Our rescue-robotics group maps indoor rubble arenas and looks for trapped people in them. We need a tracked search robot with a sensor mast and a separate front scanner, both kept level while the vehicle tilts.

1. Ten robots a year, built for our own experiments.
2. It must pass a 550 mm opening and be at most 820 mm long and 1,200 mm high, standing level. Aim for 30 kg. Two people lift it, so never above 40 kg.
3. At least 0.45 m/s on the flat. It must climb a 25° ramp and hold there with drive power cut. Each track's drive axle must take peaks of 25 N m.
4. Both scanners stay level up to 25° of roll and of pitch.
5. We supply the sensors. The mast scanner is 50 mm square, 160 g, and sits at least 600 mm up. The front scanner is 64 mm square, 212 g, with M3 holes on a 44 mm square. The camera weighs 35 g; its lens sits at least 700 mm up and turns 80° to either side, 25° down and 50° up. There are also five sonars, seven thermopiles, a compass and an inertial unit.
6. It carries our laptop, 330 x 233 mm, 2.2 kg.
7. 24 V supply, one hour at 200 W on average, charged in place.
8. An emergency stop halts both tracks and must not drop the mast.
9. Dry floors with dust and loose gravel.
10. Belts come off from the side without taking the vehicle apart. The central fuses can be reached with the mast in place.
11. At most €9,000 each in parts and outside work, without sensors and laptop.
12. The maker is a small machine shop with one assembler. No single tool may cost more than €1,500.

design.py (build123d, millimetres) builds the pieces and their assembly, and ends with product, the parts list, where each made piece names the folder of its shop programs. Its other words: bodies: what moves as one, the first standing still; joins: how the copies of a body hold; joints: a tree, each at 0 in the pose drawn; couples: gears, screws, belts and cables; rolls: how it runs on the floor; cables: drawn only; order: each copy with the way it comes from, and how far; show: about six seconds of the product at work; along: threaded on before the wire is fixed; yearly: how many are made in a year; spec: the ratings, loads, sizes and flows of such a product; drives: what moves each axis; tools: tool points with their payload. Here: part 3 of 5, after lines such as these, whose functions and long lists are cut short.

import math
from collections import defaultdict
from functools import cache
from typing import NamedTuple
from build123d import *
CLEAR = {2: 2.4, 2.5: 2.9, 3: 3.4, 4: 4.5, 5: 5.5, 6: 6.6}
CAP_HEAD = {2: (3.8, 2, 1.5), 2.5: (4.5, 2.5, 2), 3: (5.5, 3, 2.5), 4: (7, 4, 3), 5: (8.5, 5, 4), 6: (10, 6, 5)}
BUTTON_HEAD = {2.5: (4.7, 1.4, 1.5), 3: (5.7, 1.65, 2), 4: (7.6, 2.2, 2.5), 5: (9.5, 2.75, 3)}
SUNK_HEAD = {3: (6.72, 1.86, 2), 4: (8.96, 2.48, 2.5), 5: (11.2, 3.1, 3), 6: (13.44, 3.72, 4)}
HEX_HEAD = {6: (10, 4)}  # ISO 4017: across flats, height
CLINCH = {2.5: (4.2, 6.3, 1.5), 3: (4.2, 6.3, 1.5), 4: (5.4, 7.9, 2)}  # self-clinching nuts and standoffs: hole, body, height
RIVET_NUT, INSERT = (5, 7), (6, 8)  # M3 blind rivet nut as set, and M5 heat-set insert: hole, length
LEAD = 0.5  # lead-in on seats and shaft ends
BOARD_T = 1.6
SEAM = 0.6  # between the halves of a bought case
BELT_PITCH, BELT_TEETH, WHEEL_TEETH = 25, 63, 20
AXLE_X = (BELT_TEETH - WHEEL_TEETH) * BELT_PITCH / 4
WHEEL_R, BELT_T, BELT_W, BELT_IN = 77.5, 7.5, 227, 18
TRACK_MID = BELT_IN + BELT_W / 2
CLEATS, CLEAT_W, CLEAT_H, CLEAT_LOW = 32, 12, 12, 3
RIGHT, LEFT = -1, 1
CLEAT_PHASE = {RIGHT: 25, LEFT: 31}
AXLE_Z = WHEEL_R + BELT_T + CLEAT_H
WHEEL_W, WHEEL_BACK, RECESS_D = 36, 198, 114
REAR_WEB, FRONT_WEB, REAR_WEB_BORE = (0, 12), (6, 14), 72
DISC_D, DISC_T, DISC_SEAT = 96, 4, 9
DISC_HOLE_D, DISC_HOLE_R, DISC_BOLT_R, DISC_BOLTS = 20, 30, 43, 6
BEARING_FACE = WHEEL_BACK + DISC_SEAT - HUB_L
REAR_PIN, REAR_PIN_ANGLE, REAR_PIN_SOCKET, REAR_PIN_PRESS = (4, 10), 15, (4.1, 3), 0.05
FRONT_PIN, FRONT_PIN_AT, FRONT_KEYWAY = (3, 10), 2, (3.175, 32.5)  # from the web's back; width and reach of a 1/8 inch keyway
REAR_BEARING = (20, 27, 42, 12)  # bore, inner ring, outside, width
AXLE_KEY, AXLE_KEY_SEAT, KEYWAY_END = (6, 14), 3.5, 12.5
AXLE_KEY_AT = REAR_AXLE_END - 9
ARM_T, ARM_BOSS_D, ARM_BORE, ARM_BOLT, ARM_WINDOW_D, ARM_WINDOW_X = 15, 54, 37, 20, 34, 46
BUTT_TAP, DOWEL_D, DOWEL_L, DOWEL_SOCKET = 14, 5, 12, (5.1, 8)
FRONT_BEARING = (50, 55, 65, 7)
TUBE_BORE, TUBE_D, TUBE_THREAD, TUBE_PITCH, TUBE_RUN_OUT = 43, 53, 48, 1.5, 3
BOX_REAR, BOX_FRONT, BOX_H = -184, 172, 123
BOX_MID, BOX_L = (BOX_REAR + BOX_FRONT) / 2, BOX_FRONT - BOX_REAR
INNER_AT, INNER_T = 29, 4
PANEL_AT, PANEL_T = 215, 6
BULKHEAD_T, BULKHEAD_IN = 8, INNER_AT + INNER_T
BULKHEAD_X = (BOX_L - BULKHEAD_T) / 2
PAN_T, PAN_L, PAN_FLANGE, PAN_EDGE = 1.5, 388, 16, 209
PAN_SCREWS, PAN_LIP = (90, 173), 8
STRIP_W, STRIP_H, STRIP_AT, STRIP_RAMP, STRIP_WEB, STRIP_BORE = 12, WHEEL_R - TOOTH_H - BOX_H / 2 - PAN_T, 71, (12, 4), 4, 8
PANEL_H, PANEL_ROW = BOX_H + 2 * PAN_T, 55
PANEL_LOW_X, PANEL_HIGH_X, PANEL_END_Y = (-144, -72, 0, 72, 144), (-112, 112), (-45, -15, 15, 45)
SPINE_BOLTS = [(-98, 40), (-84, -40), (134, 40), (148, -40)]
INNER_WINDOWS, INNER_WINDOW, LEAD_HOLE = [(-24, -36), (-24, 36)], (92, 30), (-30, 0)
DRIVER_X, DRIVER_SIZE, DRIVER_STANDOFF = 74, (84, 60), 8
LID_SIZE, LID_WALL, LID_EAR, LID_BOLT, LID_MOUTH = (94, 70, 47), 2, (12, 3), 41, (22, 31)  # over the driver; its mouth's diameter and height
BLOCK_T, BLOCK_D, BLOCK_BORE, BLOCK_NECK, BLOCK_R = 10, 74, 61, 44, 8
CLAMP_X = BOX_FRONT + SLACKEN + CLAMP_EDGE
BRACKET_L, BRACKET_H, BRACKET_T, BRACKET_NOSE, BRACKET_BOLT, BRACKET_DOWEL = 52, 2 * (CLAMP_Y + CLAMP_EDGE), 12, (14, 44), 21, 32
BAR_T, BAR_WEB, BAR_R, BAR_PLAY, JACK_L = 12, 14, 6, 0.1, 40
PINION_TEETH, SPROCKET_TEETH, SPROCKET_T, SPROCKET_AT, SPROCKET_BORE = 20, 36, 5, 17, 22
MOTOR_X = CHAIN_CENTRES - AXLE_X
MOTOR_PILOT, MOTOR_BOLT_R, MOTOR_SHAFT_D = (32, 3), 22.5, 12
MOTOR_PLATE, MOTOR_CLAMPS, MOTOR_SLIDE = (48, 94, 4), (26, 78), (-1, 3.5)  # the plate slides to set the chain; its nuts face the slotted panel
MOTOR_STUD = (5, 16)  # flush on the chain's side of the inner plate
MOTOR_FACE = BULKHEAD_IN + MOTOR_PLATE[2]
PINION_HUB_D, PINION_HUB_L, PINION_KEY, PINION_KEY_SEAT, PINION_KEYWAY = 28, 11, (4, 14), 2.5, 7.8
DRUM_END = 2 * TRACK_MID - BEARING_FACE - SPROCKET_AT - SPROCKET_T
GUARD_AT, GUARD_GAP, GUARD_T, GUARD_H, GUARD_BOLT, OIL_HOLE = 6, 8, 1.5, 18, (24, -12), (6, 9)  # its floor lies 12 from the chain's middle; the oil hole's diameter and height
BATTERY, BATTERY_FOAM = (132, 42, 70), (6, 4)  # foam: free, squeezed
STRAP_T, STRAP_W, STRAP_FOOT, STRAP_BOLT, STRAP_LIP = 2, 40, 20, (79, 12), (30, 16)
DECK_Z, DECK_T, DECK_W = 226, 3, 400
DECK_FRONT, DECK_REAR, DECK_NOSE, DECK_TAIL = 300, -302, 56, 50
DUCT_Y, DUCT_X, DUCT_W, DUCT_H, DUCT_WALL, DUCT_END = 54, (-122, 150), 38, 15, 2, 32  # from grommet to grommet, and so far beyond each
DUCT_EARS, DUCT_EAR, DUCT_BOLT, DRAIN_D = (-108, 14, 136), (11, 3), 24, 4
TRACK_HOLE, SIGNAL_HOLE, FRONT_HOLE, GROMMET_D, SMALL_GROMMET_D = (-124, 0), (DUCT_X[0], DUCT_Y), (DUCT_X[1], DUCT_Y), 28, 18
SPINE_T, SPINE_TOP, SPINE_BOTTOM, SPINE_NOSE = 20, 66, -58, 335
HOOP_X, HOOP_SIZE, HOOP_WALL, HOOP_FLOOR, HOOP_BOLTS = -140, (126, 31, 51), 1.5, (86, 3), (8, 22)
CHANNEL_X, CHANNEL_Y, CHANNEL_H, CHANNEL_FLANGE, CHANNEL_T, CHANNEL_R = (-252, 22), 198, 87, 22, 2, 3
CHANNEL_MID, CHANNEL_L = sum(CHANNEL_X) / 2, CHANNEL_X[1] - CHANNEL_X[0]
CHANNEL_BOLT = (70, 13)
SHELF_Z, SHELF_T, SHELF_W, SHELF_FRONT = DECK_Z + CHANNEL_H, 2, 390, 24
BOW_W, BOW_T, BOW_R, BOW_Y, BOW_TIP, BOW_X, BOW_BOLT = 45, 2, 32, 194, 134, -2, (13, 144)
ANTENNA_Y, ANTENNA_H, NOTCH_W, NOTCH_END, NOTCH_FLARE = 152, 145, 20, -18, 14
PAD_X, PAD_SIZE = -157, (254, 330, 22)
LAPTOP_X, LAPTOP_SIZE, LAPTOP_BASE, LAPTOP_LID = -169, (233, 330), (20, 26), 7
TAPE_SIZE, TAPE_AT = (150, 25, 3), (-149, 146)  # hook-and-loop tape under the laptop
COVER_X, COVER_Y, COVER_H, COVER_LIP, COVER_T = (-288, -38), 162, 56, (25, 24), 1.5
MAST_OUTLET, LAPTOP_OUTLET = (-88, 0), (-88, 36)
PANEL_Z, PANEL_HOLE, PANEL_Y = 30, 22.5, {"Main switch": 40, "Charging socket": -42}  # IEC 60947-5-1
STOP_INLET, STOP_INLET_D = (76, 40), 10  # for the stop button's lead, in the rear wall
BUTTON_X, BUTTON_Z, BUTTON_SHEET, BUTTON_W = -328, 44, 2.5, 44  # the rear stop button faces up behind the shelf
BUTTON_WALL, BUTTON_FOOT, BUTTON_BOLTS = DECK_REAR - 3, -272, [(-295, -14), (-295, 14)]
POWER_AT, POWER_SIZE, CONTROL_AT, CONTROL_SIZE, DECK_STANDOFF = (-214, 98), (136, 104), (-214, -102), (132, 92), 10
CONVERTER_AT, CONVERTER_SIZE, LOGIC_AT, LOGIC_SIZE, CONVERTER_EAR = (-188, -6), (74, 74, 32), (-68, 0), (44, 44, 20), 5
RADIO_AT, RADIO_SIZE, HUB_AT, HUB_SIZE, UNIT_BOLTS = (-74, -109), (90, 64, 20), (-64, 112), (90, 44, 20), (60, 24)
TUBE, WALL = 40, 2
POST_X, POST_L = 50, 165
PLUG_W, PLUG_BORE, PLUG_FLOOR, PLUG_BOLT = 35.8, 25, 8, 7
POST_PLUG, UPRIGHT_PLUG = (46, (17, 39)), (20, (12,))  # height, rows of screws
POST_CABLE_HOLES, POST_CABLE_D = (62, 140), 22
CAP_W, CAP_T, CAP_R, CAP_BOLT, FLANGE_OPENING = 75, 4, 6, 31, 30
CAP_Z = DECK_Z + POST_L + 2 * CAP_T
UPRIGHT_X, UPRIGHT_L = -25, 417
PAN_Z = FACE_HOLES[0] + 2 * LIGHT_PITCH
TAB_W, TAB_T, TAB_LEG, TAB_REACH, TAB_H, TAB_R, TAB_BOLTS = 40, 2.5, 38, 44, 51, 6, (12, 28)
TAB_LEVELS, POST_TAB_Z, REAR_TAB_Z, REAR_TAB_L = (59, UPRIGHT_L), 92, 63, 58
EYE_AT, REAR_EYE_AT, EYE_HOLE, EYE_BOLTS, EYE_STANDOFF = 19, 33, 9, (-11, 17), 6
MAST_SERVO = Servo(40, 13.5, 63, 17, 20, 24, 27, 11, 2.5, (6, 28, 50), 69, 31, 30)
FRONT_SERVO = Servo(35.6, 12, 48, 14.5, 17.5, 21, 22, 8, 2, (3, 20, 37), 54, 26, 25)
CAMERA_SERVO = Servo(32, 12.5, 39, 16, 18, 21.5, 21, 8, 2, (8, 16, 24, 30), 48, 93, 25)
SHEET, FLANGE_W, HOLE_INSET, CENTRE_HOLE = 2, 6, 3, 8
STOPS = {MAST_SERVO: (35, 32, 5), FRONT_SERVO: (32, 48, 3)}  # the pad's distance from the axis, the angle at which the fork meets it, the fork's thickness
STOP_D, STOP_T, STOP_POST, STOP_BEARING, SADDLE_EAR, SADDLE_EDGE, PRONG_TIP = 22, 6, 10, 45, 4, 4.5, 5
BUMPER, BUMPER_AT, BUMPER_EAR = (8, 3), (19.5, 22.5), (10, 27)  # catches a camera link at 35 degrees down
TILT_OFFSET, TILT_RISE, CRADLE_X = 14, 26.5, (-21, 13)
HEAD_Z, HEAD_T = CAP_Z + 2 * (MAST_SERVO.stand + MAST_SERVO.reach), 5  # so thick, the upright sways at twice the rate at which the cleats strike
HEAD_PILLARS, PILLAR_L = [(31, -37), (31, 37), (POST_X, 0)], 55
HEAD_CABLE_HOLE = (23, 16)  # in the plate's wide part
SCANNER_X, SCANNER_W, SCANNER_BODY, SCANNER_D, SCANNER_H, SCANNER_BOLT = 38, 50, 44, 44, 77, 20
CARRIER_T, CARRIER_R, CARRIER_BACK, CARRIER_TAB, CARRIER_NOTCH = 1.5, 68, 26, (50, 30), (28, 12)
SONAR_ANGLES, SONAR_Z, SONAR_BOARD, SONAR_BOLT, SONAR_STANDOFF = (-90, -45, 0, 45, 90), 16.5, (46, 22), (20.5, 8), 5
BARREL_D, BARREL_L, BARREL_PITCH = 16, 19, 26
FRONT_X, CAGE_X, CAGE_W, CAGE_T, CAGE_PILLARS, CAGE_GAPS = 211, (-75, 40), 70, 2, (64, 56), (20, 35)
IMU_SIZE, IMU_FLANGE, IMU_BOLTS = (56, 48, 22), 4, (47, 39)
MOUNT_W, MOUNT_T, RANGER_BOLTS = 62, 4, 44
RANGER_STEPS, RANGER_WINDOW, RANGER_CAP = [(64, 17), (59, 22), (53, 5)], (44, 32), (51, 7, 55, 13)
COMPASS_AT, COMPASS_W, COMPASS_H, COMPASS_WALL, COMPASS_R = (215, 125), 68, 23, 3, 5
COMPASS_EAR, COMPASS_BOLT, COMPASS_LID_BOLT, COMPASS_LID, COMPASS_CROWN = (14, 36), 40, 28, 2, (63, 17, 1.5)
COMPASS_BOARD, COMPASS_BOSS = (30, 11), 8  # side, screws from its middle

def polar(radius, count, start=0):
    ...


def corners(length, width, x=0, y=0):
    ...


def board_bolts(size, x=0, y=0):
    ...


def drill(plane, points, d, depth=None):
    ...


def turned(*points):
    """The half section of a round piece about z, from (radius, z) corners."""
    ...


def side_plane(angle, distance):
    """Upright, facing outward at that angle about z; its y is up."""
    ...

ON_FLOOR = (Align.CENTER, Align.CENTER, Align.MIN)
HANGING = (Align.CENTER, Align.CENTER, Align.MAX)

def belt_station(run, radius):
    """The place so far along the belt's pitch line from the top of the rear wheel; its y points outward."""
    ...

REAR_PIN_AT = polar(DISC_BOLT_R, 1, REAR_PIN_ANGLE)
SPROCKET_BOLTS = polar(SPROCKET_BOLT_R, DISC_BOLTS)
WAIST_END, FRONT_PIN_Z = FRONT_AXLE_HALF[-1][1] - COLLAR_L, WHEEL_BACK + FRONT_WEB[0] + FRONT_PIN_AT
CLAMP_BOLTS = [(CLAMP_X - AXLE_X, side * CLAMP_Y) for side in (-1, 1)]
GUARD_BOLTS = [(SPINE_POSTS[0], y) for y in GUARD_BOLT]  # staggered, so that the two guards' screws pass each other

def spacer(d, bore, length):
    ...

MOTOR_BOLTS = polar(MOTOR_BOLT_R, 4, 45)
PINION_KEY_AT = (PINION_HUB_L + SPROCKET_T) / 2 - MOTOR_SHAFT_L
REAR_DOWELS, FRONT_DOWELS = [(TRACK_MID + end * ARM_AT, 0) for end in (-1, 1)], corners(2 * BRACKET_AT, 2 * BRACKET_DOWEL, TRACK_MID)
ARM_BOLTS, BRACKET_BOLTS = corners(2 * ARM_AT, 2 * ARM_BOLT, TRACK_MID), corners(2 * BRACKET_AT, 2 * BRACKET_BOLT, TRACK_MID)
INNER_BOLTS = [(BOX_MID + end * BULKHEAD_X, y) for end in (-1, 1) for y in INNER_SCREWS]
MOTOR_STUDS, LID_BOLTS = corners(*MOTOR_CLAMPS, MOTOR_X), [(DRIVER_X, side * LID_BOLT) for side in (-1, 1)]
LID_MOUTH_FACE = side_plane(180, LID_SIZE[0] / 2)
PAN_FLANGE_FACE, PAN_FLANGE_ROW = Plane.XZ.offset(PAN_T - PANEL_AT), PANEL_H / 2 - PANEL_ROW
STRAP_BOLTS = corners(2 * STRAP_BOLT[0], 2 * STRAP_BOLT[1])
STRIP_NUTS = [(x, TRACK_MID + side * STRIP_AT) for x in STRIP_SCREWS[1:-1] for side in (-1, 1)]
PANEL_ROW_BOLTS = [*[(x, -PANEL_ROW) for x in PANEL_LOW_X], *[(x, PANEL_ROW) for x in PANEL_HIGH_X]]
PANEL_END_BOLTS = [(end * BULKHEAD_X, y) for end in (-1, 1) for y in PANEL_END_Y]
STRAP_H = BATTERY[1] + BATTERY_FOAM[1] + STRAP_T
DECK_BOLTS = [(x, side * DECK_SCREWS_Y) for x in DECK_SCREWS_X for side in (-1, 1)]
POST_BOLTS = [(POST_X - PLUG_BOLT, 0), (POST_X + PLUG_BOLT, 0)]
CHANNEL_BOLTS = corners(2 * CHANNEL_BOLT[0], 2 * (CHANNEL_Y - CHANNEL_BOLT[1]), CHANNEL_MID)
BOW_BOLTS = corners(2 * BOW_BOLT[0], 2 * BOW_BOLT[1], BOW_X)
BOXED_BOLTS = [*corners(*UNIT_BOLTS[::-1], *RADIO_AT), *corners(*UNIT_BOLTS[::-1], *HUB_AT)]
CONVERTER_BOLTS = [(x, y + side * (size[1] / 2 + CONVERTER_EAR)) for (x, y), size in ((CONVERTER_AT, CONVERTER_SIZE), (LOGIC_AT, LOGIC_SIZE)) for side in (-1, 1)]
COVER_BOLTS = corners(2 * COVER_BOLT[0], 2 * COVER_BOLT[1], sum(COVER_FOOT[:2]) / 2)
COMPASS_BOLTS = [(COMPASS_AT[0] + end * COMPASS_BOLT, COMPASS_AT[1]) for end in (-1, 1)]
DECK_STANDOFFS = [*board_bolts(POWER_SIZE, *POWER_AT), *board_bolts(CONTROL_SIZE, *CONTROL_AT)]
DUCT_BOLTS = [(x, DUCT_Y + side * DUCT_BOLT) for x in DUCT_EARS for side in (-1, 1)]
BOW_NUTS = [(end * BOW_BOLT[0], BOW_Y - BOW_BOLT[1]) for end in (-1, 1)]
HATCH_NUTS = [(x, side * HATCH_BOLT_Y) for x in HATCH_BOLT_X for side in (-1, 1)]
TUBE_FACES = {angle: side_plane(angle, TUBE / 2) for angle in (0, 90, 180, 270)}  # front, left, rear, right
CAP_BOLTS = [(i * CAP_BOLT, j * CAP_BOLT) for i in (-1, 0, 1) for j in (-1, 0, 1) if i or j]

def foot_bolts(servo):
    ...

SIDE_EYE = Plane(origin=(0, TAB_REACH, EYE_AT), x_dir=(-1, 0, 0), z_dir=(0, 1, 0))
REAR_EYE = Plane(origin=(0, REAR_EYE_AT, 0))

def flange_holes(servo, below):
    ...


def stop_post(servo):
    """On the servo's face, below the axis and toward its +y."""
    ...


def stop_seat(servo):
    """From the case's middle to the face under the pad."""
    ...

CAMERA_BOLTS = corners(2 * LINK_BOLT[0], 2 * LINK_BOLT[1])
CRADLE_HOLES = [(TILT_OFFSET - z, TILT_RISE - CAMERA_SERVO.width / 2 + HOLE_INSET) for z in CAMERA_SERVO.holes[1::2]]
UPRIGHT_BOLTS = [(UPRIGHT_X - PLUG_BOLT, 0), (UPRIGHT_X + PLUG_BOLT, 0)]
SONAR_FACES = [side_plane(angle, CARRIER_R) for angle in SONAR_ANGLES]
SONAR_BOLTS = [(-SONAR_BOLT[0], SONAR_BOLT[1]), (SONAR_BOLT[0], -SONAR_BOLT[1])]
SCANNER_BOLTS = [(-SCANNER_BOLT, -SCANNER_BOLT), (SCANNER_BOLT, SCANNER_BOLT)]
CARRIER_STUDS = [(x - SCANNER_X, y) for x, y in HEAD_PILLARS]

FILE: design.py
@cache
def make_ranger_mount():
    with BuildPart() as plate:
        with BuildSketch():
            RectangleRounded(MOUNT_W, MOUNT_W, 3)
        extrude(amount=MOUNT_T)
        drill(Plane.XY, foot_bolts(FRONT_SERVO), 2.5)
        drill(Plane.XY, corners(RANGER_BOLTS, RANGER_BOLTS), CLEAR[3])
    return plate.part


RANGER_RING_Z = sum(h for _, h in RANGER_STEPS) + RANGER_WINDOW[1]


@cache
def make_ranger_body():
    with BuildPart() as body:
        z = 0
        for side, height in RANGER_STEPS:
            with BuildSketch(Plane.XY.offset(z)) as step:
                Rectangle(side, side)
                chamfer(step.vertices(), 3 if z == 0 else 5)
            extrude(amount=height)
            z += height
        chamfer(body.faces().sort_by(Axis.Z)[-1].edges(), 2)
        with Locations((0, 0, RANGER_STEPS[0][1] + 6)):  # flutes for the case's screws
            with GridLocations(RANGER_STEPS[1][0] - 5, RANGER_STEPS[1][0] - 5, 2, 2):
                Cylinder(2.5, z, align=ON_FLOOR, mode=Mode.SUBTRACT)
        for angle in TUBE_FACES:  # screw caps beside the corners
            drill(side_plane(angle, RANGER_STEPS[1][0] / 2), [(side * (RANGER_STEPS[1][0] / 2 - 10), RANGER_STEPS[0][1] + 7) for side in (-1, 1)], 3.5, SEAM)
        revolve(turned((0, z), (RANGER_WINDOW[0] / 2 - 1, z), (RANGER_WINDOW[0] / 2 + 1, RANGER_RING_Z), (0, RANGER_RING_Z)))
        drill(Plane.YX, corners(RANGER_BOLTS, RANGER_BOLTS), 3, 6)
    return body.part


@cache
def make_ranger_ring():
    with BuildPart() as ring:
        Cylinder(RANGER_CAP[0] / 2, RANGER_CAP[1], align=ON_FLOOR)
    return ring.part


@cache
def make_ranger_cap():
    """A round crown with four guard ears, which reach down beside the ring."""
    ring_d, ring_h, square, height = RANGER_CAP
    with BuildPart() as cap:
        Cylinder(square / 2, height, align=ON_FLOOR)
        fillet(cap.edges().sort_by(Axis.Z)[-1], 5)
        with BuildSketch(Plane.XY.offset(height)):
            with PolarLocations(square / 2 - 4, 4, 45):
                RectangleRounded(26, 13, 4)
        extrude(amount=-height - ring_h + 2)
        with BuildSketch(Plane.XY.offset(height)):  # the ears run on as ribs to a square boss
            Circle(square / 2)
            Rectangle(20, 20, mode=Mode.SUBTRACT)
            for angle in (45, -45):
                Rectangle(2 * square, 13, rotation=angle, mode=Mode.SUBTRACT)
        extrude(amount=-1, mode=Mode.SUBTRACT)
        with PolarLocations(square / 2 + 9, 4, 45):  # a groove down each ear
            Box(2 * SEAM, 5, 2 * (height - 3), mode=Mode.SUBTRACT)
        with Locations((0, 0, -ring_h)):
            Cylinder(ring_d / 2 + 0.1, ring_h, align=ON_FLOOR, mode=Mode.SUBTRACT)
    return cap.part


# ---------------------------------------------------------------- standard parts
def key_socket(z, key, depth):
    with BuildSketch(Plane.XY.offset(z)) as socket:
        RegularPolygon(key / 2, 6, major_radius=False)
    extrude(socket.sketch, -depth, mode=Mode.SUBTRACT)


@cache
def make_screw(standard, d, length):
    tip = [(0, -length), (0.38 * d, -length), (d / 2, 0.12 * d - length)]
    with BuildPart() as screw:
        if standard == "ISO4762":
            head, height, key = CAP_HEAD[d]
            revolve(turned(*tip, (d / 2, 0), (head / 2, 0), (head / 2, 0.9 * height), (0.45 * head, height), (0, height)))
            key_socket(height, key, 0.55 * height)
        elif standard == "ISO7380":
            head, height, key = BUTTON_HEAD[d]
            revolve(turned(*tip, (d / 2, 0), (head / 2, 0), (head / 2, 0.15 * height), (0.42 * head, 0.55 * height), (0.22 * head, height), (0, height)))
            key_socket(height, key, 0.6 * height)
        elif standard == "ISO10642":
            head, height, key = SUNK_HEAD[d]
            revolve(turned(*tip, (d / 2, -height), (head / 2, 0), (0, 0)))
            key_socket(0, key, 0.6 * height)
        elif standard == "ISO4017":
            revolve(turned(*tip, (d / 2, 0), (0, 0)))
            with BuildSketch():
                RegularPolygon(HEX_HEAD[d][0] / 2, 6, major_radius=False)
            extrude(amount=HEX_HEAD[d][1])
        elif standard == "ISO4026":
            revolve(turned(*tip, (d / 2, 0), (0, 0)))
            key_socket(0, d / 2, 0.55 * d)
        else:  # pan-head tapping screw
            revolve(turned((0, -length), (0.3, -length), (d / 2, 0.8 * d - length), (d / 2, 0), (2.75, 0), (2.75, 1.4), (1.8, 2.4), (0, 2.4)))
            with Locations((0, 0, 2.4)), PolarLocations(0, 2, 0, 180):
                Box(3, 0.7, 2.6, mode=Mode.SUBTRACT)
    return screw.part


@cache
def make_hexagon(d, flats, height, stud=0):
    """A nut, or a pillar; with a stud it is tapped at the top only."""
    with BuildPart() as nut:
        with BuildSketch():
            RegularPolygon(flats / 2, 6, major_radius=False)
        extrude(amount=height)
        drill(Plane.XY.offset(height), [(0, 0)], d, 8 if stud else None)
        if stud:
            Cylinder(d / 2, stud, align=HANGING)
    return nut.part


@cache
def make_clinch_nut(d):
    shank, body, height = CLINCH[d]
    with BuildPart() as nut:
        revolve(turned((d / 2, -0.9), (shank / 2, -0.9), (shank / 2, 0), (body / 2, 0), (body / 2, height), (d / 2, height)))
    return nut.part


@cache
def make_standoff(d, length):
    return spacer(CLINCH[d][0], d, length)


@cache
def make_sleeve_nut(d, hole, length):
    """An insert or a rivet nut below its face, without its knurl, rim and bulge"""
    with BuildPart() as nut:
        Cylinder(hole / 2, length, align=HANGING)
        Hole(d / 2)
    return nut.part


@cache
def make_washer():
    return spacer(10, 5.3, 1)


@cache
def make_bumper():
    with BuildPart() as bumper:
        Cone(0.42 * BUMPER[0], BUMPER[0] / 2, BUMPER[1], align=HANGING)
    return bumper.part


@cache
def make_pin(d, length):
    with BuildPart() as pin:
        Cylinder(d / 2, length, align=ON_FLOOR)
        chamfer(pin.edges().filter_by(GeomType.CIRCLE), d / 10)
    return pin.part


@cache
def make_stud(d, length):
    with BuildPart() as stud:
        Cylinder(d / 2, length, align=ON_FLOOR)
        chamfer(stud.edges().sort_by(Axis.Z)[-1], 0.12 * d)
    return stud.part


@cache
def make_key(size, length):
    with BuildPart() as key:
        with BuildSketch(Plane.YZ):
            SlotOverall(length, size, rotation=90)
        extrude(amount=size)
    return key.part


@cache
def make_inner_ring(bearing):
    return spacer(bearing[1], bearing[0], bearing[3])


@cache
def make_outer_ring(bearing):
    """With its balls and seals, whose faces lie a little below the ring's."""
    _, ring, outside, width = bearing
    seal, lip = (ring + 0.6) / 2, (3 * outside + ring) / 8
    with BuildPart() as outer:
        revolve(turned((seal, 0.3), (lip, 0.3), (lip, 0), (outside / 2, 0), (outside / 2, width), (lip, width), (lip, width - 0.3), (seal, width - 0.3)))
    return outer.part


# ---------------------------------------------------------------- where each copy stands, and the order of assembly
places = defaultdict(list)  # piece: where its copies stand
bodies = defaultdict(list, frame=[])
standard = {}  # piece: its standard's name
joins, joints, couples, drives = [], [], [], []
OVER = Rot(180, 0, 0)
flipped = lambda points: [(x, -y) for x, y in points]
UP, DOWN, AHEAD, BEHIND = (0, 0, 1), (0, 0, -1), (1, 0, 0), (-1, 0, 0)
SCREW_NAMES = {"ISO4762": "Cap screw", "ISO7380": "Button screw", "ISO10642": "Countersunk screw", "ISO4017": "Hex screw", "ISO4026": "Set screw",
               "TAPPING": "Tapping screw"}


def fit(piece, *spots, body="frame"):
    """Gives the piece further copies, and returns their names."""
    names = [f"{piece}-{len(places[piece]) + k + 1}" for k in range(len(spots))]
    places[piece] += spots
    bodies[body] += names
    return names


def way(frame, local=UP):
    return [round(v, 4) for v in (frame * Pos(*local)).position - frame.position]


def point(frame, *local):
    return [round(v, 2) for v in (frame * Pos(*local)).position]


def put(names, frame=Pos(), local=UP, travel=120):
    return {"put": names, "from": way(frame, local), "travel": travel}


def group(name, steps, frame=Pos(), local=UP, travel=120):
    """Built on the bench, then put on as one."""
    return [{"group": name, "steps": [{"put": steps[0]["put"]}, *steps[1:]] if "put" in steps[0] else steps}, put([f"@{name}"], frame, local, travel)]


def screws(norm, d, length, frame, points, body="frame", travel=70):
    """Screws whose heads bear on the frame's xy plane, as one step."""
    size = f"{'' if norm == 'TAPPING' else 'M'}{d}x{length}"
    standard[f"{SCREW_NAMES[norm]} {size}"] = f"{norm} {size}"
    return put(fit(f"{SCREW_NAMES[norm]} {size}", *[frame * Pos(*p) for p in points], body=body), frame, UP, travel)


def pressed(piece, norm, sheet, frame, points, body="frame", local=UP, travel=30):
    """Self-clinching nuts, standoffs and studs, and dowels, as one step."""
    standard[piece] = norm
    names = fit(piece, *[frame * Pos(*p) for p in points], body=body)
    joins.extend([name, sheet, "press"] for name in names)
    return put(names, frame, local, travel)


def clinch_nuts(d, sheet, frame, points, body="frame", travel=30):
    return pressed(f"Clinch nut M{d}", f"CLINCH M{d}", sheet, frame, points, body, UP, travel)


def standoffs(d, length, sheet, frame, points, body="frame"):
    return pressed(f"Standoff M{d}x{length}", f"STANDOFF M{d}x{length}", sheet, frame, points, body, DOWN, 16)


def dowels(size, host, frame, points, body):
    return pressed("Dowel pin {}x{}".format(*size), "ISO2338 {}x{}".format(*size), host, frame, points, body)


def hinge(name, on, frame, axis, span=None):
    joints.append({"name": name, "type": "hinge", "on": on, "moves": name, "at": point(frame, 0, 0, 0), "axis": axis, **({"range": span} if span else {})})


def track_frame(side):
    return Pos(0, 0, AXLE_Z) * Rot(-90 * side, 0, 0)


def axle_ends(track, x):
    """Frames for the outer and the inner end of an axle: z is measured as for the outer end."""
    return [track * Pos(x, 0, 0), track * Pos(x, 0, 2 * TRACK_MID) * OVER]


def bearing_in(housing, name, bearing, end, axle, body, floats=False):
    """The step that presses a bearing into its housing, or slides it in if it floats."""
    seat = end * Pos(0, 0, BEARING_FACE - bearing[3])
    outer, inner = fit(f"{name} outer ring", seat), fit(f"{name} inner ring", seat, body=body)
    joins.append([inner[0], axle, "press"])
    if not floats:
        joins.append([outer[0], housing, "press"])
    return put(outer + inner, end, UP, 40)


def motor_unit(hand, track):
    body, outside, inside = f"{hand} motor", track * Pos(0, 0, INNER_AT), track * Pos(0, 0, BULKHEAD_IN)
    slide_at, face = inside * Pos(MOTOR_X, 0), track * Pos(MOTOR_X, 0, MOTOR_FACE)
    plate = fit("Inner plate", outside)
    motor, shaft = fit("Gearmotor", face), fit("Gearmotor shaft", face, body=body)
    pinion_at = track * Pos(MOTOR_X, 0, SPROCKET_AT)
    key = fit("Key 4x14", face * Pos(MOTOR_SHAFT_D / 2 - PINION_KEY_SEAT, 0, PINION_KEY_AT), body=body)
    pinion = fit("Pinion", pinion_at, body=body)
    key_top = MOTOR_SHAFT_D / 2 - PINION_KEY_SEAT + PINION_KEY[0]
    board_at, lid_at = outside * Pos(DRIVER_X, 0, DRIVER_STANDOFF), inside * Pos(DRIVER_X, 0)
    lid, clip = fit("Driver lid", lid_at), fit("Cable clip", lid_at * Pos(0, 0, LID_SIZE[2]))
    joins.append([*clip, *lid, "glue"])
    standard.update({"Washer M5": "ISO7089 M5", "Nut M5": "ISO4032 M5"})
    hinge(body, "frame", pinion_at, [0, 1, 0])
    drives.append({"joint": f"{hand} drive", "by": motor + shaft, "rated": 12, "peak": 25, "speed": 372, "brake": True})
    return pinion[0], [
        put(plate),
        standoffs(3, DRIVER_STANDOFF, plate[0], outside, board_bolts(DRIVER_SIZE, DRIVER_X)),
        pressed("Stud M{}x{}".format(*MOTOR_STUD), "STUD M{}x{}".format(*MOTOR_STUD), plate[0], outside, MOTOR_STUDS, local=DOWN),
        put(fit("Plate grommet", inside * Pos(*LEAD_HOLE)), track, travel=30),
        *group(f"{hand} gearmotor", [put(motor + shaft), put(fit("Motor plate", slide_at), track, DOWN), screws("ISO10642", 5, 12, slide_at * OVER, MOTOR_BOLTS)], track),
        put(fit("Washer M5", *[face * Pos(*p) for p in corners(*MOTOR_CLAMPS)]), track, travel=200),
        put(fit("Nut M5", *[face * Pos(*p, 1) for p in corners(*MOTOR_CLAMPS)]), track, travel=200),
        put(key, track, AHEAD, 30),
        put(pinion, track, DOWN, 60),
        screws("ISO4026", 4, 6, pinion_at * Pos(key_top + 6, 0, -PINION_HUB_L / 2) * Rot(0, 90, 0), [(0, 0)], body, 30),
        put(fit("Driver board", board_at), track),
        screws("ISO4762", 3, 6, board_at * Pos(0, 0, BOARD_T), board_bolts(DRIVER_SIZE)),
        *group(f"{hand} driver lid", [put(lid), put(fit("Lid grommet", lid_at * LID_MOUTH_FACE.location * Pos(0, LID_MOUTH[1])), track, BEHIND, 30), put(clip, track)], track),
        screws("ISO4762", 3, 8, inside * Pos(0, 0, LID_EAR[1]), LID_BOLTS),
    ]


def bulkhead_frames(track, x):
    """For the bulkhead whose rear face is at x: its own frame, and that of its front face."""
    return track * Pos(x + BULKHEAD_T, 0, 0) * Rot(0, -90, 0), track * Pos(x + BULKHEAD_T, 0, 0) * Rot(0, -90, 0) * OVER

def rear_unit(hand, track):
    body, centre = f"{hand} drive", track * Pos(-AXLE_X, 0, TRACK_MID)
    axle = fit("Rear axle", centre, body=body)
    steps, wheels = [put(axle)], []
    for where, end in zip(("outer", "inner"), axle_ends(track, -AXLE_X)):
        arm = fit("Bearing arm", end * Pos(0, 0, BEARING_FACE - ARM_T))
        steps += group(f"{hand} {where} arm", [put(arm), bearing_in(arm[0], "Rear bearing", REAR_BEARING, end, axle[0], body)], end, UP, 60)
        key = fit("Key 6x14", end * Pos(REAR_BEARING[0] / 2 - AXLE_KEY_SEAT, 0, TRACK_MID + AXLE_KEY_AT), body=body)
        joins.append([*key, *axle, "press"])  # a tight keyseat, P9
        steps.append(put(key, end, AHEAD, 30))
        disc_face = end * Pos(0, 0, WHEEL_BACK + DISC_SEAT + DISC_T)
        bolts = polar(DISC_BOLT_R, DISC_BOLTS)
        wheels += fit("Rear wheel", end * Pos(0, 0, WHEEL_BACK), body=body)
        inserts = pressed("Insert M5", f"INSERT M5x{INSERT[1]}", wheels[-1], end * Pos(0, 0, WHEEL_BACK + DISC_SEAT), bolts, body)  # set in hot
        pin = dowels(REAR_PIN, wheels[-1], disc_face * Pos(0, 0, REAR_PIN_SOCKET[1] - LEAD - DISC_T - REAR_PIN[1]), REAR_PIN_AT, body)
        wheel = [put(wheels[-1:]), inserts, pin, put(fit("Drive disc" if where == "outer" else "Inner disc", end * Pos(0, 0, BEARING_FACE), body=body), end),
                 screws("ISO7380", 5, 12, disc_face, bolts, body)]
        if where == "inner":
            sprocket = fit("Sprocket", track * Pos(-AXLE_X, 0, SPROCKET_AT), body=body)
            wheel += [put(sprocket, end), screws("ISO7380", 5, 12, end * Pos(0, 0, BEARING_FACE + DRUM_END + SPROCKET_T), SPROCKET_BOLTS, body)]
        steps += [*group(f"{hand} {where} rear wheel", wheel, end), screws("ISO10642", 6, 20, disc_face, [(0, 0)], body)]
    own, front = bulkhead_frames(track, BOX_REAR)
    wall = fit("Rear bulkhead", own)
    pins = pressed("Dowel pin", f"ISO2338 {DOWEL_D}x{DOWEL_L}", wall[0], own * Pos(0, 0, 2), REAR_DOWELS)
    steps += [*group(f"{hand} rear bulkhead", [put(wall), pins], track, AHEAD), screws("ISO4762", 6, 20, front, ARM_BOLTS)]
    hinge(body, "frame", centre, [0, 1, 0])
    return wheels, sprocket[0], steps


def front_unit(hand, track):
    """Returns its wheels, the steps on the bench, and those that tension the belt."""
    body, centre, phase = f"{hand} idler", track * Pos(AXLE_X, 0, TRACK_MID), 180 / WHEEL_TEETH
    axle = fit("Front axle", centre * Rot(0, 0, phase), body=body)
    own, _ = bulkhead_frames(track, BOX_FRONT - BULKHEAD_T)
    wall, back = fit("Front bulkhead", own), own * Pos(0, 0, BULKHEAD_T)
    steps, wheels, brackets = [put(axle)], [], []
    for piece, end, turn in zip(("Tension block", "Tapped tension block"), axle_ends(track, AXLE_X), (phase, -phase)):
        block, keyed = fit(piece, end * Pos(0, 0, BEARING_FACE - BLOCK_T)), end * Rot(0, 0, turn)
        brackets += fit("Idler bracket", end * Pos(BOX_FRONT - AXLE_X, 0, BEARING_FACE - BLOCK_T - BRACKET_T))
        wheels += fit("Front wheel", keyed * Pos(0, 0, WHEEL_BACK), body=body)
        steps += [*group(block[0], [put(block), bearing_in(block[0], "Front bearing", FRONT_BEARING, end, axle[0], body, piece != "Tension block")], end, UP, 90),
                  put(fit("Axle sleeve", keyed * Pos(0, 0, BEARING_FACE), body=body), end),
                  dowels(FRONT_PIN, axle[0], keyed * Plane.YZ.offset(TUBE_BORE / 2).location, [(0, FRONT_PIN_Z)], body),
                  put(wheels[-1:], end), put(fit("Ring nut", keyed * Pos(0, 0, WHEEL_BACK + FRONT_WEB[1]), body=body), end)]
    pins = pressed("Dowel pin", f"ISO2338 {DOWEL_D}x{DOWEL_L}", wall[0], own * Pos(0, 0, BULKHEAD_T - 2) * OVER, FRONT_DOWELS)
    # The brackets' screws are tightened last, with the stack clamped: their dowels' play takes up the bar's
    steps += [*group(f"{hand} front bulkhead", [put(wall), pins, put(brackets, track, AHEAD), screws("ISO4762", 6, 20, back, BRACKET_BOLTS)], back),
              put(fit("Tension bar", own * Pos(TRACK_MID, 0, BOX_FRONT - CLAMP_X - BAR_T / 2)), track, (0, 1, 0)),
              screws("ISO4762", 6, 110, track * Pos(AXLE_X, 0, BEARING_FACE), CLAMP_BOLTS, travel=170)]  # left slack until the belt is jacked tight
    standard["Nut M6"] = "ISO4032 M6"
    jack_at = own * Pos(0, 0, BOX_FRONT - CLAMP_X + BAR_T / 2 + JACK_L)
    tension = [put(fit("Nut M6", back * Pos(TRACK_MID, 0)), back, travel=20), screws("ISO4017", 6, JACK_L, jack_at, [(TRACK_MID, 0)], travel=45)]
    hinge(body, "frame", centre, [0, 1, 0])
    return wheels, steps, tension


def pan_steps(hand, pan_at, pan):
    """The screws that close a track's floor or roof, and its two slide strips."""
    outside = pan_at * OVER
    steps = [screws("ISO7380", 4, 10, outside, [(end * BULKHEAD_X, -y) for end in (-1, 1) for y in PAN_SCREWS])]
    lanes = [-TRACK_MID - STRIP_AT, -TRACK_MID + STRIP_AT]
    return [*steps, put(fit("Slide strip", *[outside * Pos(0, y) * Rot(90, 0, 0) for y in lanes]), outside),
            screws("ISO7380", 4, 8, outside * Pos(0, 0, STRIP_WEB), flipped(STRIP_NUTS)),
            screws("ISO7380", 4, 14, outside * Pos(0, 0, STRIP_WEB), [(end * BULKHEAD_X, y) for end in (-1, 1) for y in lanes])]


def track_steps(side):
    hand, track = "right" if side == RIGHT else "left", track_frame(side)
    upright = track * Pos(BOX_MID, 0, 0) * Rot(0, 0, 0 if side == RIGHT else 180)  # y is up on either side
    floor, roof = (upright * Rot(0, 0, turn) * Pos(0, -PANEL_H / 2, 0) * Rot(90, 0, 0) * Rot(0, 180, 0) for turn in (0, 180))
    pinion, motor = motor_unit(hand, track)
    rear_wheels, sprocket, rear = rear_unit(hand, track)
    front_wheels, front, tension = front_unit(hand, track)
    chain = fit("Chain", track * Pos(-AXLE_X, 0, SPROCKET_AT + SPROCKET_T / 2))
    pans = fit("Pan", floor, roof)
    pack_at = roof * Pos(0, TRACK_MID, PAN_T)
    strap, foam = fit("Battery strap", pack_at), fit("Battery foam", pack_at * Pos(0, 0, STRAP_H - STRAP_T - BATTERY_FOAM[0]))
    joins.append([*foam, *strap, "glue"])
    flange_nuts = [clinch_nuts(4, pan, at * PAN_FLANGE_FACE.location, [(x, PAN_FLANGE_ROW) for x in row]) for pan, at, row in zip(pans, (floor, roof), (PANEL_LOW_X, PANEL_HIGH_X))]
    strip_nuts = [clinch_nuts(4, pan, at * Pos(0, 0, PAN_T), STRIP_NUTS, travel=6) for pan, at in zip(pans, (floor, roof))]
    inner_face = track * Pos(0, 0, INNER_AT) * OVER
    module = [
        *motor,
        *group(f"{hand} rear axle", rear, track, BEHIND, 200),
        *group(f"{hand} front axle", front, track, AHEAD, 200),
        screws("ISO4762", 4, 12, inner_face, INNER_BOLTS),
        {"put": chain, "in_place": "wound"},  # closed with its connecting link, whose clip faces the open side
        *group(f"{hand} floor", [put(pans[:1]), strip_nuts[0], flange_nuts[0]], floor, DOWN),
        *pan_steps(hand, floor, pans[0]),
        # The strap's screws face the inside, so that the pack is changed with only the slotted panel off
        *group(f"{hand} roof", [put(pans[1:]), strip_nuts[1], flange_nuts[1], clinch_nuts(4, pans[1], roof * Pos(0, TRACK_MID) * OVER, STRAP_BOLTS), put(fit("Battery", pack_at), roof),
                                *group(f"{hand} strap", [put(strap), put(foam, roof, DOWN)], roof),
                                screws("ISO4762", 4, 6, pack_at * Pos(0, 0, STRAP_T), STRAP_BOLTS)], roof, DOWN),
        *pan_steps(hand, roof, pans[1]),
    ]
    belt = fit("Belt", track * Pos(0, 0, TRACK_MID))
    cleats = defaultdict(list)
    for k in range(CLEATS):
        station = track * belt_station(CLEAT_PHASE[side] + k * BELT_TEETH * BELT_PITCH / CLEATS, WHEEL_R + BELT_T)
        cleat = fit("Cleat", station * Pos(0, 0, BELT_IN) * Rot(90, 0, 0) * Rot(0, 180, 0))
        cleats[tuple(way(station, (0, 1, 0)))] += cleat
        joins.append([*cleat, *belt, "overmould"])  # raw rubber, cured onto the buffed belt in a heated press
    couples.extend([{"follows": f"{hand} motor", "drive": f"{hand} drive", "between": [pinion, sprocket], "belt": chain[0]},
                    *[{"follows": f"{hand} idler", "drive": f"{hand} drive", "between": list(pair), "belt": belt[0]} for pair in zip(front_wheels, rear_wheels)]])
    tubes = fit("Cross tube", *[track * Pos(x, y, SPINE_T / 2) for x, y in SPINE_BOLTS])
    joins.extend([tube, "Spine-1", "press"] for tube in tubes)
    return [
        put(tubes, track),
        put(fit("Chain guard", track * Pos(-AXLE_X, 0, GUARD_AT)), track),
        screws("ISO7380", 4, 10, track * Pos(0, 0, GUARD_AT + GUARD_T), GUARD_BOLTS),
        *group(f"{hand} track", module, track, UP, 260),
        screws("ISO4762", 6, 40, track * Pos(0, 0, BULKHEAD_IN), SPINE_BOLTS, travel=250),
        {"group": f"{hand} belt", "steps": [{"put": belt}, *[put(names, local=outward, travel=30) for outward, names in cleats.items()]]},
        {"put": [f"@{hand} belt"], "in_place": "wound"},
        *tension,
        put(fit("Slotted panel", upright * Pos(0, 0, PANEL_AT)), track),
        screws("ISO7380", 4, 12, upright * Pos(0, 0, PANEL_AT + PANEL_T), PANEL_END_BOLTS),
        screws("ISO7380", 4, 10, upright * Pos(0, 0, PANEL_AT + PANEL_T), PANEL_ROW_BOLTS),
    ]


DECK = Pos(0, 0, DECK_Z)
UNDER_DECK = Pos(0, 0, DECK_Z - DECK_T) * OVER
RADIO, HUB, BUTTON = DECK * Pos(*RADIO_AT) * Rot(0, 0, -90), DECK * Pos(*HUB_AT) * Rot(0, 0, -90), DECK * Pos(BUTTON_X, 0, BUTTON_Z)
TURNED_DECK = DECK * Pos(DECK_FRONT + DECK_REAR, 0) * Rot(0, 0, 180)  # its tail lies at the deck's front
FRONT_BUTTON = TURNED_DECK * Pos(BUTTON_X, 0, BUTTON_Z)


def edge_frame(x, y, side):
    """On the deck's edge at that side, with y pointing inward."""
    return DECK * Pos(x, side * y) * Rot(0, 0, 0 if side == RIGHT else 180)


def deck_steps():
    """The front's six leads are laid in the duct before it is screwed on."""
    deck = fit("Deck", DECK)
    steps = [put(deck), standoffs(3, DECK_STANDOFF, deck[0], Pos(0, 0, DECK_Z - DECK_T), DECK_STANDOFFS),
             put(fit("Deck grommet", *[DECK * Pos(*p) for p in (TRACK_HOLE, SIGNAL_HOLE, FRONT_HOLE)]), travel=30),
             put(fit("Cable duct", DECK * Pos(0, DUCT_Y, -DECK_T)), local=DOWN), screws("ISO7380", 3, 6, UNDER_DECK * Pos(0, 0, DUCT_EAR[1]), flipped(DUCT_BOLTS))]
    standard["Thin nut M6"] = "ISO4035 M6"
    for side in (RIGHT, LEFT):
        antenna_at = DECK * Pos(BOW_X, side * ANTENNA_Y, CHANNEL_H)
        bow_at = edge_frame(BOW_X, BOW_Y, side)
        sheet = fit("Shelf bow", bow_at)
        bow = [put(sheet), clinch_nuts(4, sheet[0], bow_at * Pos(0, 0, BOW_T), BOW_NUTS), put(fit("Antenna", antenna_at)),
               put(fit("Thin nut M6", antenna_at * Pos(0, 0, -BOW_T) * OVER), local=DOWN, travel=20)]
        edge = edge_frame(CHANNEL_MID, CHANNEL_Y, side)
        channel, bolts = fit("Channel", edge), [(end * CHANNEL_BOLT[0], CHANNEL_BOLT[1]) for end in (-1, 1)]
        nuts = [clinch_nuts(4, channel[0], edge * Pos(0, 0, CHANNEL_T), bolts), clinch_nuts(4, channel[0], edge * Pos(0, 0, CHANNEL_H - CHANNEL_T) * OVER, flipped(bolts))]
        steps += [*group(f"antenna bow {side}", bow), *group(f"channel {side}", [put(channel), *nuts], local=(0, side, 0))]
    return [*steps, screws("ISO7380", 4, 8, UNDER_DECK, flipped(CHANNEL_BOLTS + BOW_BOLTS)),
            put(fit("Access point", RADIO) + fit("Hub", HUB)), screws("ISO7380", 4, 10, UNDER_DECK, flipped(BOXED_BOLTS))]


def button_steps():
    steps = []
    for name, deck, at in (("stop button", DECK, BUTTON), ("front stop button", TURNED_DECK, FRONT_BUTTON)):
        bracket = fit("Button bracket", deck)
        button = [put(bracket), clinch_nuts(4, bracket[0], deck * Pos(0, 0, -DECK_T - BUTTON_SHEET) * OVER, BUTTON_BOLTS),
                  put(fit("Stop button", at)), put(fit("Panel nut", at * Pos(0, 0, -BUTTON_SHEET) * OVER), local=DOWN, travel=50)]
        steps += [*group(name, button, deck, BEHIND), screws("ISO7380", 4, 8, deck, BUTTON_BOLTS, travel=260)]
    return steps


BOARD_Z = DECK_Z - DECK_T + DECK_STANDOFF
rear_wall = lambda y, z: DECK * Pos(COVER_X[0], y, z) * Rot(0, -90, 0)
PANEL = {piece: rear_wall(y, PANEL_Z) for piece, y in PANEL_Y.items()}
COVER_TOP = DECK * Pos(0, 0, COVER_H)


def electronics_steps():
    steps = []
    for piece, at, size in (("Power board", POWER_AT, POWER_SIZE), ("Control board", CONTROL_AT, CONTROL_SIZE)):
        steps += [put(fit(piece, Pos(*at, BOARD_Z))), screws("ISO4762", 3, 6, Pos(*at, BOARD_Z + BOARD_T), board_bolts(size), travel=120)]
    sheet = fit("Cover", DECK)
    cover = [put(sheet), clinch_nuts(3, sheet[0], COVER_TOP * Pos(0, 0, -COVER_T) * OVER, HATCH_NUTS),
             put(fit("Cover grommet", *[COVER_TOP * Pos(*p) for p in (MAST_OUTLET, LAPTOP_OUTLET)]), travel=30), put(fit("Lead grommet", rear_wall(*STOP_INLET)), local=BEHIND, travel=30)]
    for piece, at in PANEL.items():
        cover += [put(fit(piece, at), at), put(fit("Panel nut", at * Pos(0, 0, -COVER_T) * OVER), at, DOWN, 50)]
    return [*steps, put(fit("Converter", DECK * Pos(*CONVERTER_AT)) + fit("Logic converter", DECK * Pos(*LOGIC_AT))),
            screws("ISO7380", 3, 6, DECK * Pos(0, 0, 3), CONVERTER_BOLTS, travel=120),
            *group("cover", cover), screws("ISO7380", 3, 5, DECK * Pos(0, 0, COVER_T), COVER_BOLTS, travel=120)]


COMPASS = DECK * Pos(*COMPASS_AT)
LAPTOP = Pos(LAPTOP_X, 0, SHELF_Z + SHELF_T + PAD_SIZE[2] + TAPE_SIZE[2])


def compass_steps():
    module_at, lid_at = COMPASS * Pos(0, 0, COMPASS_WALL + COMPASS_BOSS), COMPASS * Pos(0, 0, COMPASS_H)
    return [*group("compass", [
        put(fit("Compass housing", COMPASS)), put(fit("Compass", module_at)),
        screws("TAPPING", 2.9, 9.5, module_at * Pos(0, 0, BOARD_T), [(0, COMPASS_BOARD[1]), (0, -COMPASS_BOARD[1])]),
        put(fit("Compass lid", lid_at)), screws("TAPPING", 2.9, 9.5, lid_at * Pos(0, 0, COMPASS_LID), corners(2 * COMPASS_LID_BOLT, 2 * COMPASS_LID_BOLT))]),
        screws("ISO7380", 3, 6, DECK * Pos(0, 0, COMPASS_WALL), COMPASS_BOLTS)]


def shelf_steps():
    """Last, once the leads from mast, front and antennas are plugged in through the hatch. For service the shelf comes off by its four screws."""
    shelf, pad, laptop = fit("Shelf", Pos(0, 0, SHELF_Z)), fit("Laptop pad", Pos(PAD_X, 0, SHELF_Z + SHELF_T)), fit("Laptop", LAPTOP)
    tapes = fit("Laptop tape", *[Pos(TAPE_AT[0], side * TAPE_AT[1], SHELF_Z + SHELF_T + PAD_SIZE[2]) for side in (RIGHT, LEFT)])
    joins.append([*pad, *shelf, "glue"])
    joins.extend([tape, other, "glue"] for tape in tapes for other in pad + laptop)  # each half is stuck on, and the halves peel apart; drawn as one
    return [put(fit("Hatch", COVER_TOP)), screws("ISO7380", 3, 6, COVER_TOP * Pos(0, 0, COVER_T), HATCH_NUTS, travel=120),
            {"put": shelf, "path": [[0, 0, 30], [-400, 0, 0]]}, screws("ISO7380", 4, 6, Pos(0, 0, SHELF_Z + SHELF_T), CHANNEL_BOLTS),
            put(pad, travel=200), put(tapes), put(laptop, travel=200)]


def tab_steps(piece, tube, at, eye, body):
    """A tab with its thermopile board, built on the bench and screwed to rivet nuts in a tube's face."""
    face, holes = at * Rot(-90, 0, 0), [(0, z) for z in TAB_BOLTS]
    nuts = fit("Rivet nut", *[face * Pos(*p) for p in holes], body=body)
    joins.extend([nut, tube, "crimp"] for nut in nuts)
    sheet, inside = fit(piece, at, body=body), at * eye.location * Rot(0, 180, 0)
    bolts, board_at = [(0, y) for y in EYE_BOLTS], inside * Pos(0, 0, EYE_STANDOFF)
    board, can = fit("Thermopile board", board_at, body=body), fit("Thermopile", board_at * OVER, body=body)
    joins.append([*can, *board, "solder"])
    bench = [put(sheet), standoffs(2.5, EYE_STANDOFF, sheet[0], inside, bolts, body), *group(board[0], [put(board), put(can, inside, DOWN, 20)], inside, UP, 20),
             screws("ISO7380", 2.5, 6, board_at * Pos(0, 0, BOARD_T), bolts, body, 20)]
    return [put(nuts, face, UP, 30), *group(sheet[0], bench, face, UP, 60), screws("ISO7380", 3, 8, face * Pos(0, 0, TAB_T), holes, body, 30)]


def tube_screws(tube, rows, body):
    return [screws("ISO7380", 4, 8, tube * face.location, [(0, z) for z in rows], body, 20) for face in TUBE_FACES.values()]


def case_screws(servo, axis, holes, body):
    return [screws("ISO4762", servo.screw, 6, axis * side_plane(angle, servo.flange + SHEET).location, [(y * way_y, z) for y, z in holes], body, 30)
            for angle, way_y in ((0, 1), (180, -1))]


def servo_pair(kind, servo, axis, on, joint, span, rated, peak, speed):
    """Case and output of a servo, with its joint and drive."""
    pair = fit(f"{kind} servo", axis, body=on) + fit(f"{kind} servo horn", axis, body=joint)
    hinge(joint, on, axis, way(axis, AHEAD), span)
    drives.append({"joint": joint, "by": pair, "rated": rated, "peak": peak, "speed": speed})
    return pair


def foot_steps(piece, servo, base, under, body, name):
    """A foot with its clinch nuts, screwed on from below through what is so thick."""
    foot = fit(piece, base, body=body)
    return [*group(f"{name} foot", [put(foot), clinch_nuts(2.5, foot[0], base * Pos(0, 0, SHEET), foot_bolts(servo), body)], base, UP, 40),
            screws("ISO4762", 2.5, under + 4, base * Pos(0, 0, -under) * OVER, foot_bolts(servo), body, 70)]


def horn_screws(servo, axis, body, angles=(0, 180)):
    return [screws("ISO4762", servo.screw, 5, axis * side_plane(angle, servo.horn + SHEET).location, foot_bolts(servo), body, 30) for angle in angles]


def stop_face(axis, side, distance):
    """On a servo's +x or -x face, with y up."""
    return axis * side_plane(90 - 90 * side, distance).location


def saddle_steps(piece, servo, axis, side, body):
    (y, z), saddle = stop_post(servo), fit(piece, axis, body=body)
    pad = fit("Stop pad", stop_face(axis, side, stop_seat(servo)) * Pos(side * y, z), body=body)
    joins.append([*pad, *saddle, "glue"])
    ears = stop_face(axis, side, servo.flange + SADDLE_EAR)
    return [put(saddle, ears, travel=30), screws("ISO4762", servo.screw, 8, ears, flange_holes(servo, servo.holes[:2]), body, 30), put(pad, ears, travel=30)]


def fork_steps(piece, servo, axis, side, body):
    """A yoke's screws: on the saddle's side they take the fork too."""
    leg, thickness = stop_face(axis, side, servo.horn + SHEET), STOPS[servo][2]
    return [*horn_screws(servo, axis, body, [90 + 90 * side]), put(fit(piece, leg * Rot(0, 0, side * STOP_BEARING - 90), body=body), leg, travel=30),
            screws("ISO4762", servo.screw, 5 + thickness, leg * Pos(0, 0, thickness), foot_bolts(servo), body, 30)]


def levelling_stack(kind, servo, base, under, spans, rating):
    """Roll below pitch. Returns the steps on the plate below, those that add the middle link, and the pitch axis."""
    name = kind.lower()
    roll, pitch = base * Pos(0, 0, servo.stand), base * Pos(0, 0, 2 * servo.stand + servo.reach) * Rot(0, 0, 90)
    held = flange_holes(servo, servo.holes[-1:])
    lower = [*foot_steps(f"{kind} foot", servo, base, under, "frame", f"{name} roll"),
             put(servo_pair(kind, servo, roll, "frame", f"{name} roll", spans[0], *rating)), *case_screws(servo, roll, held, "frame")]
    saddle = saddle_steps(f"{kind} roll saddle", servo, roll, -1, "frame")
    link = [put(fit(f"{kind} yoke", roll, body=f"{name} roll")), *foot_steps(f"{kind} foot", servo, pitch * Pos(0, 0, -servo.stand), SHEET, f"{name} roll", f"{name} pitch"),
            put(servo_pair(kind, servo, pitch, f"{name} roll", f"{name} pitch", spans[1], *rating)), *case_screws(servo, pitch, held, f"{name} roll"),
            *saddle_steps(f"{kind} pitch saddle", servo, pitch, 1, f"{name} roll")]
    return lower, [*saddle, *group(f"{name} link", link), *fork_steps(f"{kind} fork", servo, roll, -1, f"{name} roll")], pitch


UPRIGHT = Pos(UPRIGHT_X, 0, HEAD_Z + HEAD_T)
PAN_BASE = UPRIGHT * Pos(TUBE / 2, 0, PAN_Z) * Rot(0, 90, 0) * Rot(0, 0, 180)
PAN_AXIS = PAN_BASE * Pos(0, 0, CAMERA_SERVO.stand)
CRADLE = Pos(*point(PAN_AXIS, CAMERA_SERVO.horn, 0, 0))
TILT_AXIS = CRADLE * Pos(TILT_OFFSET, 0, TILT_RISE) * Location(Plane(origin=(0, 0, 0), x_dir=(0, -1, 0), z_dir=AHEAD))
CAMERA = CRADLE * Pos(TILT_OFFSET + CAMERA_SERVO.reach, 0, TILT_RISE) * Plane.YZ.location
CARRIER = Pos(SCANNER_X, 0, HEAD_Z + HEAD_T + PILLAR_L)


def upright_steps(body):
    servo, rating = CAMERA_SERVO, (0.45, 1.5, 120)
    cradle, bumper = fit("Tilt cradle", CRADLE, body="camera pan"), fit("Bumper", CRADLE * Pos(*BUMPER_AT, SHEET) * OVER, body="camera pan")
    standard["Bumper"] = "FOOT {}x{}".format(*BUMPER)
    joins.append([*bumper, *cradle, "glue"])
    steps = [put(fit("Upright", UPRIGHT, body=body)), put(fit("Upright plug", UPRIGHT, body=body), local=DOWN), *tube_screws(UPRIGHT, UPRIGHT_PLUG[1], body),
             *foot_steps("Pan foot", servo, PAN_BASE, WALL, body, "camera pan"),
             put(servo_pair("Camera", servo, PAN_AXIS, body, "camera pan", [-90, 90], *rating), local=AHEAD), *case_screws(servo, PAN_AXIS, flange_holes(servo, servo.holes[-1:]), body),
             put(cradle), put(bumper, travel=30), screws("ISO4762", 2, 5, CRADLE * Pos(0, 0, SHEET), foot_bolts(servo), "camera pan"),
             put(servo_pair("Camera", servo, TILT_AXIS, "camera pan", "camera tilt", [-30, 60], *rating))]
    steps += [screws("ISO4762", 2, 6, CRADLE * side_plane(90 * side, servo.flange + SHEET).location, [(-side * x, z) for x, z in CRADLE_HOLES], "camera pan", 30) for side in (RIGHT, LEFT)]
    link = [put(fit("Camera", CAMERA, body="camera tilt")), put(fit("Camera link", TILT_AXIS, TILT_AXIS * Rot(0, 0, 180), body="camera tilt"), CAMERA, DOWN),
            screws("ISO4762", 2.5, 6, CAMERA * Pos(0, 0, -SHEET) * OVER, CAMERA_BOLTS, "camera tilt", 120)]
    steps += [*group("camera", link, local=AHEAD), *horn_screws(servo, TILT_AXIS, "camera tilt")]
    for level in TAB_LEVELS:
        for turn in (180, 0):
            steps += tab_steps("Sensor tab", "Upright-1", UPRIGHT * Rot(0, 0, turn) * Pos(0, TUBE / 2, level), SIDE_EYE, body)
    return steps + tab_steps("Rear tab", "Upright-1", UPRIGHT * Rot(0, 0, 90) * Pos(0, TUBE / 2, REAR_TAB_Z), REAR_EYE, body)


SONARS = [CARRIER * face.location * Pos(0, SONAR_Z, SONAR_STANDOFF - CARRIER_T) for face in SONAR_FACES]
SCANNER = CARRIER * Pos(0, 0, CARRIER_T)


def carrier_steps(body):
    carrier = fit("Sonar carrier", CARRIER, body=body)
    steps = [put(carrier), pressed("Stud M3x8", "STUD M3x8", carrier[0], SCANNER * OVER, flipped(CARRIER_STUDS), body, DOWN)]
    for at in SONARS:
        face = at * Pos(0, 0, BOARD_T)
        sonar = fit("Sonar", at, body=body) + fit("Sonar barrel", face * Pos(-BARREL_PITCH / 2, 0), face * Pos(BARREL_PITCH / 2, 0), body=body)
        steps += [standoffs(2.5, SONAR_STANDOFF, carrier[0], at * Pos(0, 0, -SONAR_STANDOFF), SONAR_BOLTS, body), put(sonar, at, UP, 40), screws("ISO7380", 2.5, 6, face, SONAR_BOLTS, body, 40)]
    scanner = [*fit("Scanner", SCANNER, body=body), *fit("Scanner optics", SCANNER * Pos(0, 0, SCANNER_BODY), body=body), *fit("Scanner cap", SCANNER * Pos(0, 0, SCANNER_H - 1), body=body)]
    return [*steps, put(scanner), screws("ISO7380", 3, 6, CARRIER * OVER, flipped(SCANNER_BOLTS), body),
            put(fit("Head pillar", *[Pos(x, y, HEAD_Z + HEAD_T) for x, y in HEAD_PILLARS], body=body), local=DOWN)]


POST = DECK * Pos(POST_X, 0)


def post_steps():
    post, flange = fit("Post", POST), fit("Post flange", POST * Pos(0, 0, POST_L))
    joins.append([*post, *flange, "weld"])  # TIG fillet all round
    steps = [put(fit("Post plug", POST)), screws("ISO4762", 5, 20, DECK * Pos(0, 0, PLUG_FLOOR), POST_BOLTS),
             *group("post", [put(post), put(flange)]), *tube_screws(POST, POST_PLUG[1], "frame"),
             put(fit("Post grommet", *[POST * TUBE_FACES[180].location * Pos(0, z) for z in POST_CABLE_HOLES]), local=BEHIND, travel=30)]
    for turn in (180, 0):
        steps += tab_steps("Sensor tab", post[0], POST * Rot(0, 0, turn) * Pos(0, TUBE / 2, POST_TAB_Z) * Rot(0, 180, 0), SIDE_EYE, "frame")
    return steps


def mast_steps():
    body, under_head = "mast pitch", Pos(0, 0, HEAD_Z) * OVER
    lower, link, pitch = levelling_stack("Mast", MAST_SERVO, Pos(POST_X, 0, CAP_Z), CAP_T, ([-30, 30], [-30, 30]), (2.4, 8, 120))
    head = [put(fit("Head plate", Pos(0, 0, HEAD_Z), body=body)), put(fit("Head grommet", Pos(*HEAD_CABLE_HOLE, HEAD_Z + HEAD_T), body=body), travel=30),
            put(fit("Mast yoke", pitch, body=body), local=DOWN),
            screws("ISO4762", 2.5, 6, Pos(POST_X, 0, HEAD_Z - SHEET) * OVER, polar(MAST_SERVO.ring, 8), body),
            *group("sonar carrier", carrier_steps(body)), screws("ISO4762", 3, 10, under_head, HEAD_PILLARS, body),
            *group("upright", upright_steps(body), local=BEHIND, travel=250), screws("ISO4762", 5, 12, under_head, UPRIGHT_BOLTS, body)]
    return [*group("mast base", [put(fit("Cap plate", Pos(POST_X, 0, CAP_Z - CAP_T))), *lower]), screws("ISO10642", 3, 8, Pos(POST_X, 0, CAP_Z), CAP_BOLTS),
            *link, *group("head", head), *fork_steps("Mast fork", MAST_SERVO, pitch, 1, body)]


CAGE_FLOOR = DECK * Pos(FRONT_X, 0, CAGE_GAPS[0])
CAGE_ROOF = CAGE_FLOOR * Pos(0, 0, CAGE_T + CAGE_GAPS[1])
RANGER = CAGE_ROOF * Pos(0, 0, CAGE_T + 2 * (FRONT_SERVO.stand + FRONT_SERVO.reach) + MOUNT_T)


def front_steps():
    body, pillars, imu_at = "front pitch", corners(*CAGE_PILLARS), CAGE_FLOOR * Pos(0, 0, CAGE_T)
    lower, link, pitch = levelling_stack("Front", FRONT_SERVO, CAGE_ROOF * Pos(0, 0, CAGE_T), CAGE_T, ([-35, 35], [-45, 45]), (1.1, 3.7, 120))
    floor, mount_at = fit("Cage floor", CAGE_FLOOR), RANGER * Pos(0, 0, -MOUNT_T)
    ranger = [*fit("Ranger", RANGER, body=body), *fit("Ranger ring", RANGER * Pos(0, 0, RANGER_RING_Z), body=body), *fit("Ranger cap", RANGER * Pos(0, 0, RANGER_RING_Z + RANGER_CAP[1]), body=body)]
    top = [put(fit("Ranger mount", mount_at, body=body)), put(fit("Front yoke", pitch, body=body), local=DOWN),
           screws("ISO4762", 2.5, 5, mount_at * Pos(0, 0, -SHEET) * OVER, foot_bolts(FRONT_SERVO), body),
           put(ranger), screws("ISO4762", 3, 8, mount_at * OVER, corners(RANGER_BOLTS, RANGER_BOLTS), body)]
    return [put(fit("Short pillar", *[DECK * Pos(FRONT_X + x, y) for x, y in pillars])),
            *group("inertial unit", [put(floor), clinch_nuts(3, floor[0], CAGE_FLOOR * OVER, corners(*IMU_BOLTS)), put(fit("Inertial unit", imu_at)),
                                     screws("ISO4762", 3, 8, imu_at * Pos(0, 0, IMU_FLANGE), corners(*IMU_BOLTS))]),
            put(fit("Long pillar", *[imu_at * Pos(*p) for p in pillars])),
            *group("front base", [put(fit("Cage roof", CAGE_ROOF)), *lower]), screws("ISO7380", 3, 6, CAGE_ROOF * Pos(0, 0, CAGE_T), pillars),
            *link, *group("ranger", top), *fork_steps("Front fork", FRONT_SERVO, pitch, 1, body)]

HOOP = Pos(HOOP_X, 0, AXLE_Z + SPINE_TOP)
order = [{"put": fit("Spine", track_frame(RIGHT))}, put(fit("Cable hoop", HOOP)), screws("ISO7380", 4, 10, HOOP * Pos(0, 0, HOOP_FLOOR[1]), [(x, 0) for x in HOOP_BOLTS]),
         *track_steps(RIGHT), *track_steps(LEFT),
         *group("deck", deck_steps()), screws("ISO7380", 4, 12, DECK, DECK_BOLTS, travel=120),
         *post_steps(), *button_steps(), *electronics_steps(), *compass_steps(), *mast_steps(), *front_steps(), *shelf_steps()]
